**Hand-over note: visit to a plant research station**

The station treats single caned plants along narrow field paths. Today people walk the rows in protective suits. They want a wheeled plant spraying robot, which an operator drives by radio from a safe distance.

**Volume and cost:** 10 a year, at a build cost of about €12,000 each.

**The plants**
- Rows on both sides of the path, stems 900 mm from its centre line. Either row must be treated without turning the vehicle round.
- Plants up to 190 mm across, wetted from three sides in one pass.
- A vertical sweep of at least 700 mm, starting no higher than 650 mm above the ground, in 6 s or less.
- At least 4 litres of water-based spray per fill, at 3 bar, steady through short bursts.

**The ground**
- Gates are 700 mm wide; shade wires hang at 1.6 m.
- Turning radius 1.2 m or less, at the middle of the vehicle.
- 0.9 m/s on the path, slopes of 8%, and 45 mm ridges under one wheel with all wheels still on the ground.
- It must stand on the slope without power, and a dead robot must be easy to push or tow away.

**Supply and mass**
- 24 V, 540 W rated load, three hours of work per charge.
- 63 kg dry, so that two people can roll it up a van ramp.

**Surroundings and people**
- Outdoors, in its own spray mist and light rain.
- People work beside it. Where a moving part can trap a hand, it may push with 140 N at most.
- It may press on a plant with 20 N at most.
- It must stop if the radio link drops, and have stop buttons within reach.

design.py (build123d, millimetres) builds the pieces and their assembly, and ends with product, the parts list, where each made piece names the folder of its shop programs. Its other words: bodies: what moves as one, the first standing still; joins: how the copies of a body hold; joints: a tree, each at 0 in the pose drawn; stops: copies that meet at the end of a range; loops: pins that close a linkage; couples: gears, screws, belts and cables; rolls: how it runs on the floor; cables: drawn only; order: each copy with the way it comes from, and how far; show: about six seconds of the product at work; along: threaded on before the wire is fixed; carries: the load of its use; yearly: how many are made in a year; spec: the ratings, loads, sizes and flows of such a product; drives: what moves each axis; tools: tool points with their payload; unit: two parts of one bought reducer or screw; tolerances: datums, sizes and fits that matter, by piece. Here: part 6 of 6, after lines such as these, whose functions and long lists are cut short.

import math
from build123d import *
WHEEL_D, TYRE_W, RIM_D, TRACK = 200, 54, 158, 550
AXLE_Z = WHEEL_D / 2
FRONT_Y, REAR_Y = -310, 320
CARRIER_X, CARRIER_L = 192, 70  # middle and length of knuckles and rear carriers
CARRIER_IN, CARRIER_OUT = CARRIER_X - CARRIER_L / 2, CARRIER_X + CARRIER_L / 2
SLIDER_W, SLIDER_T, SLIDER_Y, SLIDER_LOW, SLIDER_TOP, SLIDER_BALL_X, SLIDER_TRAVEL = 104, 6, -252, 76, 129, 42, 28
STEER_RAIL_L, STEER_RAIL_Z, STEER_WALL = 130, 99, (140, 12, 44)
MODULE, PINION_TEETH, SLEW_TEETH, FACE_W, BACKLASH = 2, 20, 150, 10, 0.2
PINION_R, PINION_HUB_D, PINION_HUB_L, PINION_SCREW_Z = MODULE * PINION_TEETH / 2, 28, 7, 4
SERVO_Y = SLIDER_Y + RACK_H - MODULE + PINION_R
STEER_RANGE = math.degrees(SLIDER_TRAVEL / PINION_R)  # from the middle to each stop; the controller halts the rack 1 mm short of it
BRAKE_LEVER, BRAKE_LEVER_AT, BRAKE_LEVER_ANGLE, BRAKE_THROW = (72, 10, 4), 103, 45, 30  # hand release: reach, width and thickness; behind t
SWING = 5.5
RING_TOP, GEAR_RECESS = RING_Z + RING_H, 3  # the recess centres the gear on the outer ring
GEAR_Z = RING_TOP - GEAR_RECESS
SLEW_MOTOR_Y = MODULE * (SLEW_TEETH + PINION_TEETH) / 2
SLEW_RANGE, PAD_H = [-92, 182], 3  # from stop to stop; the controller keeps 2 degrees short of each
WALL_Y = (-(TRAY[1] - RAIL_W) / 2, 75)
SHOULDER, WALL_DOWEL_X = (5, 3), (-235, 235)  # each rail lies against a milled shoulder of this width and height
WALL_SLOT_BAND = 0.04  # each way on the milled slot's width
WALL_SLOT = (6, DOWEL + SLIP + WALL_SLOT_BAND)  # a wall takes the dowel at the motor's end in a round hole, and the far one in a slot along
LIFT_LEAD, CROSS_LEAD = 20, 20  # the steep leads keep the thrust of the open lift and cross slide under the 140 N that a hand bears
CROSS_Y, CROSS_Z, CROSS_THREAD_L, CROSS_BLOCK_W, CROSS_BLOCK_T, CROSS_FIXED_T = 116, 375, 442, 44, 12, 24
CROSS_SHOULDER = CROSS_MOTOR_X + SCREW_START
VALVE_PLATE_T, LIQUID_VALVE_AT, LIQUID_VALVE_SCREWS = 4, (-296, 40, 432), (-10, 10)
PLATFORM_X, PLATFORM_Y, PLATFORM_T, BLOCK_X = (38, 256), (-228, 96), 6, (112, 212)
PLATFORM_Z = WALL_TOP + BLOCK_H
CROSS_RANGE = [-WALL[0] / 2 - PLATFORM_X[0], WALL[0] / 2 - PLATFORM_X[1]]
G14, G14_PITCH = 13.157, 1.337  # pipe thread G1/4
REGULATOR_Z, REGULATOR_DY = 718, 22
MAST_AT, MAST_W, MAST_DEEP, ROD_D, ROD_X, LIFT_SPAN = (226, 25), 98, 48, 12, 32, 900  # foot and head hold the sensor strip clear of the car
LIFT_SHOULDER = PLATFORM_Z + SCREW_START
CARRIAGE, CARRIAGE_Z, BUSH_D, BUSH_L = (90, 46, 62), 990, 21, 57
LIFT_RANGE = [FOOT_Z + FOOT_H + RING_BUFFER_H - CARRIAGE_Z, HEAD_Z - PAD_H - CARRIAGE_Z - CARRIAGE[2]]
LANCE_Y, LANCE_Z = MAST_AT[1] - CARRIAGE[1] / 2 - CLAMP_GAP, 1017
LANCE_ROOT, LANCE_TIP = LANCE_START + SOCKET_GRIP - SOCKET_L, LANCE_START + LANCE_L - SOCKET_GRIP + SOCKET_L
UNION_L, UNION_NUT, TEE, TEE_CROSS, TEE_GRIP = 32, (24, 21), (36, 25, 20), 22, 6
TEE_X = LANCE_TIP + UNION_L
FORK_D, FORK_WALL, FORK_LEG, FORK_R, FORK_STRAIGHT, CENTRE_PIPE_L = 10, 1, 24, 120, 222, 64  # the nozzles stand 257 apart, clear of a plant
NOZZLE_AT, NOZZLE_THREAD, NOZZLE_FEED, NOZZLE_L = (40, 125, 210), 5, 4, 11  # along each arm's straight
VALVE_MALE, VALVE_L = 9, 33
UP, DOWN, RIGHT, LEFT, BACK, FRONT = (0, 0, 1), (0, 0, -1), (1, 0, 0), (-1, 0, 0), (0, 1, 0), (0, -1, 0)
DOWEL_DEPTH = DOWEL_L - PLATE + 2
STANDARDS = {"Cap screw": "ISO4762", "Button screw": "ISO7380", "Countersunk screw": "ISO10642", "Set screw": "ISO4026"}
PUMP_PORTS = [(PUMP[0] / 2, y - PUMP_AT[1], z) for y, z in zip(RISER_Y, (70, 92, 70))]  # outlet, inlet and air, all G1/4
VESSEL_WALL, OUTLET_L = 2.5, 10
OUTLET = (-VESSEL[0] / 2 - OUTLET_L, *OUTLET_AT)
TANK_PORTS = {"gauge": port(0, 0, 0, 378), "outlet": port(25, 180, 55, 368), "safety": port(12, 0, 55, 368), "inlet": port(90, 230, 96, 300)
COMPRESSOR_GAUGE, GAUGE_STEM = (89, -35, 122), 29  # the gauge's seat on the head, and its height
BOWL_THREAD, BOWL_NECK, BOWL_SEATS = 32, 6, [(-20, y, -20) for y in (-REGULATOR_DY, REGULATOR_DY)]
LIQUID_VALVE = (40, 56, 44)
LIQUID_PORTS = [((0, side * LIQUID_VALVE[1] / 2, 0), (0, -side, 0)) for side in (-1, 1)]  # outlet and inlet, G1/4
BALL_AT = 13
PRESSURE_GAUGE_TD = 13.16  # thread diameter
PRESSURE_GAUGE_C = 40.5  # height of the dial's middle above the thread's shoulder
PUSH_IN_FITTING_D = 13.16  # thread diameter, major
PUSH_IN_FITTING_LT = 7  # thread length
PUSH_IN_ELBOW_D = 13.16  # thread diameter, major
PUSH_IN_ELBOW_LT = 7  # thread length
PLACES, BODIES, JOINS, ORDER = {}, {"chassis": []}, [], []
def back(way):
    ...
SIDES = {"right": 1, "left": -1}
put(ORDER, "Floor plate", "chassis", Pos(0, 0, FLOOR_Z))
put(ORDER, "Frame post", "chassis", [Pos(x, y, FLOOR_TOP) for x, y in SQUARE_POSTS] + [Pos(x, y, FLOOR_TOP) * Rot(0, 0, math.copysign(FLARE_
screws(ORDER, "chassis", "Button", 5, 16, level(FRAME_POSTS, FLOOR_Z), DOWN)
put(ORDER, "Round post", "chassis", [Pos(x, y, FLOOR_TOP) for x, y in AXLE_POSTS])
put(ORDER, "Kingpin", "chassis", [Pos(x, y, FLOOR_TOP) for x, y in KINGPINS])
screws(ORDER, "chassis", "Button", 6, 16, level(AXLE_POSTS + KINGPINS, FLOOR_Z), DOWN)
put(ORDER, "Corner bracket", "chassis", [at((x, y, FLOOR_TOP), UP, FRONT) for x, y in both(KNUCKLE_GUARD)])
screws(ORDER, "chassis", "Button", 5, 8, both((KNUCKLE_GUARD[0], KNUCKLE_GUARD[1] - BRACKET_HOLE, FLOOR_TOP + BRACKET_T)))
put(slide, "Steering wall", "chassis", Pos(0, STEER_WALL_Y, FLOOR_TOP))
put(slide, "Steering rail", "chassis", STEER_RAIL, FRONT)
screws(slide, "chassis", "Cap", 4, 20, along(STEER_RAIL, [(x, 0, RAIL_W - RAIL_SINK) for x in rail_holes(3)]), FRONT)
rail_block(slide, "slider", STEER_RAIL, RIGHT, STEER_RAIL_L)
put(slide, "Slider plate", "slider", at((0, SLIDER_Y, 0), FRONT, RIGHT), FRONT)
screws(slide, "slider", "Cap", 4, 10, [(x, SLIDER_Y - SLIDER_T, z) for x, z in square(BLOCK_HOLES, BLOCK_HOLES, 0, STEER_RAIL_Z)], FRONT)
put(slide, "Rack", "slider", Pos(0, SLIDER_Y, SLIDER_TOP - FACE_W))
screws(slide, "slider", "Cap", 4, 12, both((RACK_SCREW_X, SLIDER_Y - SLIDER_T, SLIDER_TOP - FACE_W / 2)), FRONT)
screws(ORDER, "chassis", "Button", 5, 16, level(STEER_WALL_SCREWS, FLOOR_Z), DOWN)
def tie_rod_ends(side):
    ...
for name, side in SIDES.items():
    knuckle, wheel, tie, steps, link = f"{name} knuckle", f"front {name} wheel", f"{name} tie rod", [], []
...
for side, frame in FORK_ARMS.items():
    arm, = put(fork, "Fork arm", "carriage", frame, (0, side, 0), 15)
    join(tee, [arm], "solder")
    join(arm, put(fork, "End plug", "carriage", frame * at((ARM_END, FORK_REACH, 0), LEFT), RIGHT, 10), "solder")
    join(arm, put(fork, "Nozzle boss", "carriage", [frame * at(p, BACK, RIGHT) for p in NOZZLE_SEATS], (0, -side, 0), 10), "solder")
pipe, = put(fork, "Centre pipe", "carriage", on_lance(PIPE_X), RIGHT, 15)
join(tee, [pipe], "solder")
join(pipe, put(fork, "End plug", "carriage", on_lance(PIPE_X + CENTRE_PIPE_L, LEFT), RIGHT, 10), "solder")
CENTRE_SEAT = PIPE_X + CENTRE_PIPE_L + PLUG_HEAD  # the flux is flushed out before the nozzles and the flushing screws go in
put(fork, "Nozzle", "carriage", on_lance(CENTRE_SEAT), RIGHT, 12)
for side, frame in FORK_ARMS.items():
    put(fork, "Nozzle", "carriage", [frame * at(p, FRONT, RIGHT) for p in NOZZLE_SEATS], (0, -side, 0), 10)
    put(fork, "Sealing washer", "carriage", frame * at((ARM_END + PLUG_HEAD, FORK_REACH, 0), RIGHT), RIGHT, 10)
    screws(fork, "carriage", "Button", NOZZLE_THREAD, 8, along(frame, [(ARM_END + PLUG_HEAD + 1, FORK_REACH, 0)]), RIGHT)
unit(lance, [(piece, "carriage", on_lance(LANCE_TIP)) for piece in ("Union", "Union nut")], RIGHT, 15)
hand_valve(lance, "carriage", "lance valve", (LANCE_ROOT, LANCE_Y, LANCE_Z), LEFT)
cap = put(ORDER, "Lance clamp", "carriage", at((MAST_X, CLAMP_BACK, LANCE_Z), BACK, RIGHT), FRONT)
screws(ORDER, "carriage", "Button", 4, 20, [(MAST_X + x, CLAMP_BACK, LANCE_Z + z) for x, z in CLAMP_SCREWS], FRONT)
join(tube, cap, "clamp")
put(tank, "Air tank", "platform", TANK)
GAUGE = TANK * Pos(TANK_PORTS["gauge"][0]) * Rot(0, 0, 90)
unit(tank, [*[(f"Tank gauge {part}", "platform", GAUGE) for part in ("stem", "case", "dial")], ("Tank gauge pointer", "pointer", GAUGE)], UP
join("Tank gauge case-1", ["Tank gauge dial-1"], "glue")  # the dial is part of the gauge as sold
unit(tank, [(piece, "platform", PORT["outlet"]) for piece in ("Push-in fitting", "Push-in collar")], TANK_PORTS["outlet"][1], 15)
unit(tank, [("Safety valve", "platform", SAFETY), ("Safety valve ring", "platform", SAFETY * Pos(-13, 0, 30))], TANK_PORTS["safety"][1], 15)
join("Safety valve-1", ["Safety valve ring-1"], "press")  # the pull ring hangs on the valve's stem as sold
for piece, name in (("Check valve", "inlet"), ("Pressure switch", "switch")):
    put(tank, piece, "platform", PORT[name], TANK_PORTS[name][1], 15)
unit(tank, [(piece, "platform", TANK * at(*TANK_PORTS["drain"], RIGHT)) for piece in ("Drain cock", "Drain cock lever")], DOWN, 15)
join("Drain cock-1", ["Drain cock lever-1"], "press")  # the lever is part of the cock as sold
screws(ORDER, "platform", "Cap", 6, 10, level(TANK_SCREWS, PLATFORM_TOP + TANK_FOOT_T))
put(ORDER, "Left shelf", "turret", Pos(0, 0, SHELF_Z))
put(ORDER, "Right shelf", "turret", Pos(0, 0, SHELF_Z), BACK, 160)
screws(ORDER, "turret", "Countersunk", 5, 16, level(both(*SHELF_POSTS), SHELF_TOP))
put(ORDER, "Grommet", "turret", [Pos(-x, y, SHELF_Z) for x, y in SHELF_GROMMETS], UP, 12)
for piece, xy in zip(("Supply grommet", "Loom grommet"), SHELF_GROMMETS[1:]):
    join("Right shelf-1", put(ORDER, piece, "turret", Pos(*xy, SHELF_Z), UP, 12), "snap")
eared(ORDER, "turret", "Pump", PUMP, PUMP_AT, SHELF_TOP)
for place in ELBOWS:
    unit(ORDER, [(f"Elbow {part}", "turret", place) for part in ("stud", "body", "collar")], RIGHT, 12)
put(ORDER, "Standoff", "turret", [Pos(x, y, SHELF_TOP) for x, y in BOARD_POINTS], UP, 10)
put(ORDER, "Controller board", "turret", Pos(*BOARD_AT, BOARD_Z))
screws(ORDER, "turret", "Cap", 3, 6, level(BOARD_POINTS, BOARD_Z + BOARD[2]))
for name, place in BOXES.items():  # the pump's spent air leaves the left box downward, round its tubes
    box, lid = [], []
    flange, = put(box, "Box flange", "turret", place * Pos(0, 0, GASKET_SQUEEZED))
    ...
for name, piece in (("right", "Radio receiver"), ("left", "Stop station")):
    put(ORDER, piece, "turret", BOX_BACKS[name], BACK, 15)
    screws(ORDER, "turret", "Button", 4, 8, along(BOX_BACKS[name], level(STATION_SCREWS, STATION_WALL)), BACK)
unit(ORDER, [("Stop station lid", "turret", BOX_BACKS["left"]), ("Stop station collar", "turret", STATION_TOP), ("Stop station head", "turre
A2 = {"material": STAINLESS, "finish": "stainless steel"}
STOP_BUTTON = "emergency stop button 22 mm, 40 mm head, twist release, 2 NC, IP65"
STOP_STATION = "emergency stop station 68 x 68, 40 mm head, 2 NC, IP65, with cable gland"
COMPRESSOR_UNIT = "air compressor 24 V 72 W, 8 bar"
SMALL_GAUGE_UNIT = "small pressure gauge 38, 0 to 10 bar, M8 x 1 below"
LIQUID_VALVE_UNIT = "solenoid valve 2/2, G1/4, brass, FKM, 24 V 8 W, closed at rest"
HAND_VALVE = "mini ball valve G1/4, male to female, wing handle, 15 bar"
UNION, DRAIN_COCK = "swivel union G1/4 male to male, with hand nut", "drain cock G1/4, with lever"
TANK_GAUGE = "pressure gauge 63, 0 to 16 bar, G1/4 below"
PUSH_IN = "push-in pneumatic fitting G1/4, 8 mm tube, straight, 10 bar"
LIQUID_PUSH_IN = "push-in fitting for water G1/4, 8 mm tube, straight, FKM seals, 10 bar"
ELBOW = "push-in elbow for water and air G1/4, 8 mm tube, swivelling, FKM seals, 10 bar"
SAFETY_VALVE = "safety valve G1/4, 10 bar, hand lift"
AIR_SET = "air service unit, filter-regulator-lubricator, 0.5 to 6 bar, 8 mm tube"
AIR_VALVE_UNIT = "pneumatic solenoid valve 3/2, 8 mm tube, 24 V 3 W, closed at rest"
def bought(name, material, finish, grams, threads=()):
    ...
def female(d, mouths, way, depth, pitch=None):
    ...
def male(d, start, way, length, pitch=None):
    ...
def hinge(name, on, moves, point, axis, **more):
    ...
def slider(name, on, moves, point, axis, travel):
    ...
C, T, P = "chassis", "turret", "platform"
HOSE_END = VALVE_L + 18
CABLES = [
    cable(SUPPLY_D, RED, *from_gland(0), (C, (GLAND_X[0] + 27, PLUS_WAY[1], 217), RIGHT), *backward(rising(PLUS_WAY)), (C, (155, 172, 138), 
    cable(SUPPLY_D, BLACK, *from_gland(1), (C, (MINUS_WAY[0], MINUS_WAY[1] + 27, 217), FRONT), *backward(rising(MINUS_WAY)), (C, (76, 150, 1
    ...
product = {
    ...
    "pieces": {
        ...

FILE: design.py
        "Stop button": bought(STOP_BUTTON, "pa6", "yellow plastic", 14, male(22, (0, 0, -13), UP, 12.5, 1.5)),
        "Stop button head": bought(STOP_BUTTON, "pa6", "red plastic", 14),
        "Stop button nut": bought(STOP_BUTTON, "pa6", "grey plastic", 4, female(22, [(0, 0, -8.122)], UP, 6.098, 1.5)),
        "Stop button contacts": bought(STOP_BUTTON, "pa6", "grey plastic", 28),
        "Stop station": bought(STOP_STATION, "ABS", "grey plastic", 80),
        "Stop station lid": bought(STOP_STATION, "ABS", "yellow plastic", 40),
        "Stop station collar": bought(STOP_STATION, "PA6", "black plastic", 14),
        "Stop station head": bought(STOP_STATION, "PA6", "red plastic", 14),
        "Isolator": bought("key isolator switch 22 mm, 24 V 40 A, IP65", "PA6", "black plastic", 45, male(22, (0, 0, 0), DOWN, 14, 1.5)),
        "Start button": bought("push button 22 mm, momentary, flush, 1 NO, IP65", "PA6", "black plastic", 25, male(22, (0, 0, 0), DOWN, 14, 1.5)),
        "Charging socket": bought("charging socket 22 mm with cap, 2 poles, 10 A, IP67", "PA6", "black plastic", 25, male(22, (0, 0, 0), DOWN, 14, 1.5)),
        "Panel nut": bought("panel nut M22 x 1.5", "PA6", "grey plastic", 3, female(22, [(0, 0, 0)], UP, 5, 1.5)),
        "Limit switch": bought("flat inductive proximity sensor 32 x 20 x 8, 24 V, NPN, 8 mm on all metals", "PBT", "black plastic", 14),
        "Lift switch": bought("flat magnetic Hall sensor 32 x 20 x 8, 24 V, NPN, IP67, switches at 5 mT, blind to metal", "PBT", "black plastic", 14),
        "Stepper driver": bought("splash-proof three-axis closed-loop stepper driver 24 V 3 x 4 A, RS-485, with three brake outputs, limit inputs and load read-out", "aluminium", "black paint", 480),
        "Compressor": bought(COMPRESSOR_UNIT, "aluminium", "black paint", 900, female(8, [COMPRESSOR_GAUGE], DOWN, 8, 1)),
        "Compressor gauge": bought(SMALL_GAUGE_UNIT, "brass", "nickel", 55, male(8, (0, 0, 0), DOWN, 8, 1)),
        "Compressor dial": bought(SMALL_GAUGE_UNIT, "aluminium", "white paint", 2),
        "Radio receiver": bought("splash-proof radio receiver 2.4 GHz, 5 V, PPM output, in a flanged case", "ABS", "black plastic", 25),
        "Pump": bought("air-driven diaphragm pump 1:1, 1.4 to 6 bar, 4 L/min, ports G1/4, with strainer", "PP", "black plastic", 420, female(G14, PUMP_PORTS, LEFT, 10)),
        "Liquid tank": bought("flat water tank 5 L, vented filler cap, capped spout, capped drain, outlet G1/4", "HDPE", "white plastic", 520, female(G14, [OUTLET], RIGHT, OUTLET_L)),
        "Liquid valve": bought(LIQUID_VALVE_UNIT, "brass", "brass", 380, [t for mouth, way in LIQUID_PORTS for t in female(G14, [mouth], way, 10)] + female(5, [(LIQUID_VALVE[0] / 2, y, 0) for y in LIQUID_VALVE_SCREWS], LEFT, 8)),
        "Liquid valve coil": bought(LIQUID_VALVE_UNIT, "PA6", "black plastic", 110),
        "Hand valve": bought(HAND_VALVE, "brass", "nickel", 62, male(G14, (0, 0, 0), DOWN, VALVE_MALE) + female(G14, [(0, 0, VALVE_L)], DOWN, VALVE_MALE)),
        "Hand valve handle": bought(HAND_VALVE, "aluminium", "yellow paint", 8),
        "Hose tail": bought("crimped hose tail G1/4 for 19 mm hose", "brass", "nickel", 45, male(G14, (0, 0, 0), DOWN, VALVE_MALE)),
        "Union": bought(UNION, "brass", "brass", 62, male(G14, (0, 0, 0), DOWN, VALVE_MALE) + male(G14, (0, 0, UNION_L), UP, VALVE_MALE)),
        "Union nut": bought(UNION, "POM", "#5e3a30 plastic", 6),
        "Nozzle": bought("misting nozzle 0.6 mm, M5, with FKM O-ring, strainer and anti-drip check", "brass", "nickel", 4, male(NOZZLE_THREAD, (0, 0, 0), DOWN, 5)),
        "Air tank": bought("air receiver 7 L, 12.5 bar, upright, six G1/4 ports", "mild steel S235", "#66716f paint", 3400, [t for mouth, way in TANK_PORTS.values() for t in female(G14, [mouth], back(way), 14)]),
        "Tank gauge stem": bought(TANK_GAUGE, "brass", "nickel", 38, male(PRESSURE_GAUGE_TD, (0, 0, 0), DOWN, 11, G14_PITCH)),
        "Tank gauge case": bought(TANK_GAUGE, "mild steel S235", "chrome", 77),
        "Tank gauge dial": bought(TANK_GAUGE, "aluminium", "white paint", 3.8),
        "Tank gauge pointer": bought(TANK_GAUGE, "aluminium", "black paint", 0.37),
        "Safety valve": bought(SAFETY_VALVE, "brass", "brass", 45, male(G14, (0, 0, 0), DOWN, VALVE_MALE)),
        "Safety valve ring": bought(SAFETY_VALVE, "PA6", "red plastic", 3),
        "Push-in fitting": bought(PUSH_IN, "brass", "nickel", 22.3, male(PUSH_IN_FITTING_D, (0, 0, 0), DOWN, PUSH_IN_FITTING_LT, G14_PITCH)),
        "Push-in collar": bought(PUSH_IN, "pom", "black plastic", 0.42),
        "Liquid fitting": bought(LIQUID_PUSH_IN, "brass", "nickel", 22.3, male(PUSH_IN_FITTING_D, (0, 0, 0), DOWN, PUSH_IN_FITTING_LT, G14_PITCH)),
        "Liquid fitting collar": bought(LIQUID_PUSH_IN, "pom", "black plastic", 0.42),
        "Elbow stud": bought(ELBOW, "brass", "nickel", 15.6, male(PUSH_IN_ELBOW_D, (0, 0, 0), DOWN, PUSH_IN_ELBOW_LT, G14_PITCH)),
        "Elbow body": bought(ELBOW, "pbt", "black plastic", 5.6),
        "Elbow collar": bought(ELBOW, "pom", "black plastic", 0.42),
        "Check valve": bought("unloading check valve G1/4 to 8 mm tube, 10 bar", "brass", "black plastic", 36, male(G14, (0, 0, 0), DOWN, VALVE_MALE)),
        "Pressure switch": bought("pressure switch G1/4, 5 to 7 bar, 24 V", "brass", "black plastic", 38, male(G14, (0, 0, 0), DOWN, VALVE_MALE)),
        "Drain cock": bought(DRAIN_COCK, "brass", "nickel", 22, male(G14, (0, 0, 0), DOWN, VALVE_MALE)),
        "Drain cock lever": bought(DRAIN_COCK, "aluminium", "red paint", 3),
        "Regulator": bought(AIR_SET, "aluminium", "black paint", 380, female(5, [(0, y, 0) for y in (-REGULATOR_DY, REGULATOR_DY)], LEFT, 7) + female(BOWL_THREAD, BOWL_SEATS, UP, BOWL_NECK, 1.5)),
        "Regulator ring": bought(AIR_SET, "PA6", "red plastic", 4),
        "Regulator dial": bought(AIR_SET, "aluminium", "white paint", 2),
        "Regulator bowl": bought(AIR_SET, "PC", "clear", 20, male(BOWL_THREAD, (0, 0, 0), UP, BOWL_NECK, 1.5)),
        "Air valve": bought(AIR_VALVE_UNIT, "aluminium", "aluminium", 70),
        "Air valve coil": bought(AIR_VALVE_UNIT, "PA6", "black plastic", 55),
        "Shut-off valve": bought("push-in hand shut-off valve, 8 mm tube, 10 bar", "PBT", "black plastic", 28),

        **{name: {"bought": STANDARDS[name.rpartition(" ")[0]] + " " + name.rpartition(" ")[2], **A2} for name in PLACES if name.rpartition(" ")[0] in STANDARDS},
    },
    "bodies": BODIES,
    "joins": JOINS,
    "joints": [
        hinge("axle swing", C, "rear axle", (0, REAR_Y, AXLE_Z), BACK, range=[-SWING, SWING], holds_by="load"),  # it swings where the ground falls away
        hinge("steering", C, "steering pinion", (0, SERVO_Y, SLIDER_TOP), UP, range=[-STEER_RANGE, STEER_RANGE]),
        slider("steering slider", C, "slider", (0, SLIDER_Y, STEER_RAIL_Z), RIGHT, [-SLIDER_TRAVEL, SLIDER_TRAVEL]),
        *[joint for name, side in SIDES.items() for joint in (
            hinge(f"rear {name} wheel", "rear axle", f"rear {name} wheel", (side * TRACK / 2, REAR_Y, AXLE_Z), RIGHT),
            hinge(f"{name} kingpin", C, f"{name} knuckle", (side * CARRIER_X, FRONT_Y, AXLE_Z), UP),
            hinge(f"{name} tie rod", "slider", f"{name} tie rod", tie_rod_ends(side)[0], UP),  # this and the loop's pin are ball joints
            hinge(f"front {name} wheel", f"{name} knuckle", f"front {name} wheel", (side * TRACK / 2, FRONT_Y, AXLE_Z), RIGHT))],
        *[hinge(f"{name} brake lever", "rear axle", f"{name} brake lever", (side * (CARRIER_IN - BRAKE_LEVER_AT), REAR_Y, AXLE_Z), RIGHT, range=[0, BRAKE_THROW], holds_by=[f"Wheel motor-{k}", f"Brake lever-{k}"])
          for k, (name, side) in enumerate(SIDES.items(), 1)],
        hinge("turntable", C, T, (0, 0, RING_TOP), UP, range=SLEW_RANGE),
        hinge("slew pinion", T, "slew pinion", (0, SLEW_MOTOR_Y, GEAR_Z), UP),
        slider("cross slide", T, P, (BLOCK_X[0], WALL_Y[0], PLATFORM_Z), RIGHT, CROSS_RANGE),
        hinge("cross screw", T, "cross screw", (CROSS_SHOULDER, CROSS_Y, CROSS_Z), RIGHT),
        slider("lift", P, "carriage", (*MAST_AT, CARRIAGE_Z), UP, LIFT_RANGE),
        hinge("lift screw", P, "lift screw", (*MAST_AT, LIFT_SHOULDER), UP),
        hinge("gauge pointer", P, "pointer", (GAUGE * Pos(0, 0, PRESSURE_GAUGE_C)).position, LEFT, range=[0, 270], holds_by="load"),
        hinge("tray valve", T, "tray valve", LIQUID_OUT - (0, BALL_AT, 0), UP, range=[0, 90]),
        hinge("lance valve", "carriage", "lance valve", (LANCE_ROOT - BALL_AT, LANCE_Y, LANCE_Z), UP, range=[0, 90]),
    ],
    "loops": [{"between": [f"{name} tie rod", f"{name} knuckle"], "at": list(tie_rod_ends(side)[1]), "axis": UP} for name, side in SIDES.items()],
    "couples": [
        {"follows": "steering slider", "drive": "steering", "ratio": math.radians(PINION_R), "between": ["Rack-1", "Pinion-1"]},
        {"follows": "slew pinion", "drive": "turntable", "ratio": SLEW_TEETH / PINION_TEETH, "between": ["Pinion-2", "Slew gear-1"]},  # the gear stands still, and the pinion walks round it
        {"follows": "cross screw", "drive": "cross slide", "ratio": -360 / CROSS_LEAD, "between": ["Cross screw-1", "Cross nut-1"], "unit": True},
        {"follows": "lift screw", "drive": "lift", "ratio": -360 / LIFT_LEAD, "between": ["Lift screw-1", "Lift nut-1"], "unit": True},
    ],
    "stops": [
        {"joint": "axle swing", "at": -SWING, "between": ["Rear carrier-1", "Swing buffer-1"]},
        {"joint": "axle swing", "at": SWING, "between": ["Rear carrier-2", "Swing buffer-2"]},
        {"joint": "steering slider", "at": SLIDER_TRAVEL, "between": ["Rack-1", "Round post-3"]},
        {"joint": "steering slider", "at": -SLIDER_TRAVEL, "between": ["Rack-1", "Round post-4"]},
        {"joint": "turntable", "at": SLEW_RANGE[0], "between": ["Slew lug-1", "Slew pad-1"]},
        {"joint": "turntable", "at": SLEW_RANGE[1], "between": ["Slew lug-1", "Slew pad-2"]},
        {"joint": "cross slide", "at": CROSS_RANGE[0], "between": ["Platform-1", "Rail stop-3"]},
        {"joint": "cross slide", "at": CROSS_RANGE[1], "between": ["Platform-1", "Rail stop-1"]},
        {"joint": "lift", "at": LIFT_RANGE[0], "between": ["Ball bush-1", "Lift buffer-1"]},
        {"joint": "lift", "at": LIFT_RANGE[1], "between": ["Carriage-1", "Lift pad-1"]},
    ],
    "drives": [
        *[{"joint": f"rear {name} wheel", "by": [f"Wheel motor-{k}", f"Wheel motor shaft-{k}"], "rated": 6, "peak": 15, "speed": 600, "brake": True} for k, name in enumerate(SIDES, 1)],
        {"joint": "steering", "by": ["Steering servo-1", "Steering servo shaft-1"], "rated": 4, "peak": 8, "speed": 150},
        {"joint": "turntable", "by": ["Slew motor-1", "Slew motor shaft-1"], "rated": 8, "peak": 13, "speed": 45, "brake": True},
        {"joint": "cross slide", "by": ["Cross motor-1", "Cross motor shaft-1"], "rated": 70, "peak": 110, "speed": 100, "brake": True},
        {"joint": "lift", "by": ["Lift motor-1", "Lift motor shaft-1"], "rated": 70, "peak": 110, "speed": 150, "brake": True},
    ],
    "tools": [{"on": "Fork tee-1", "at": [TEE_X + TEE_CROSS + FORK_R + NOZZLE_AT[1], LANCE_Y, LANCE_Z], "payload_kg": 0.1}],  # the liquid in lance and fork
    "rolls": {"along": FRONT, "wheels": [[f"{end} {name} wheel", f"Tyre-{k}"] for k, (end, name) in enumerate(((end, name) for end in ("front", "rear") for name in SIDES), 1)]},
    "carries": [{"on": ["Liquid tank-1"], "newtons": 50}],
    # A wall is measured from its underside, its round dowel hole and one flank of its slot; the other flank sets the slot's width.
    "tolerances": {wall: {"datums": [[0, 0, 0], [WALL_DOWEL_X[0], 0, DOWEL_DEPTH / 2], [WALL_DOWEL_X[1], -WALL_SLOT[1] / 2, DOWEL_DEPTH / 2]],
                          "features": [{"at": [WALL_DOWEL_X[1], WALL_SLOT[1] / 2, DOWEL_DEPTH / 2], "place": WALL_SLOT_BAND}]} for wall in ("Front wall", "Rear wall")},
    "cables": CABLES,
    "order": ORDER,
    "show": [
        {"move": {"lift": -420}, "seconds": 1.2},
        {"move": {"lift": 300}, "seconds": 1.5},
        {"move": {"cross slide": -280}, "seconds": 0.9},
        {"move": {"turntable": -45, "lift": 0}, "seconds": 0.8},
        {"move": {"roll": 400, "steering": 45}, "seconds": 1.2},
        {"move": {"steering": 0, "turntable": 0}, "seconds": 0.8},
        {"move": {"cross slide": 0}, "seconds": 0.9},
    ],
    "spec": {"grams": 63000, "volts": 24, "watts": 540, "size": [None, None, 1425],
             "flows": [{"of": "water", "bar": 3, "in": [LANCE_ROOT - HOSE_END + 2, LANCE_Y, LANCE_Z], "out": [CENTRE_SEAT + NOZZLE_L / 2, LANCE_Y, LANCE_Z], "open": {"lance valve": 0}, "shut": {"lance valve": 90}, "bore": 0.6}]},
}
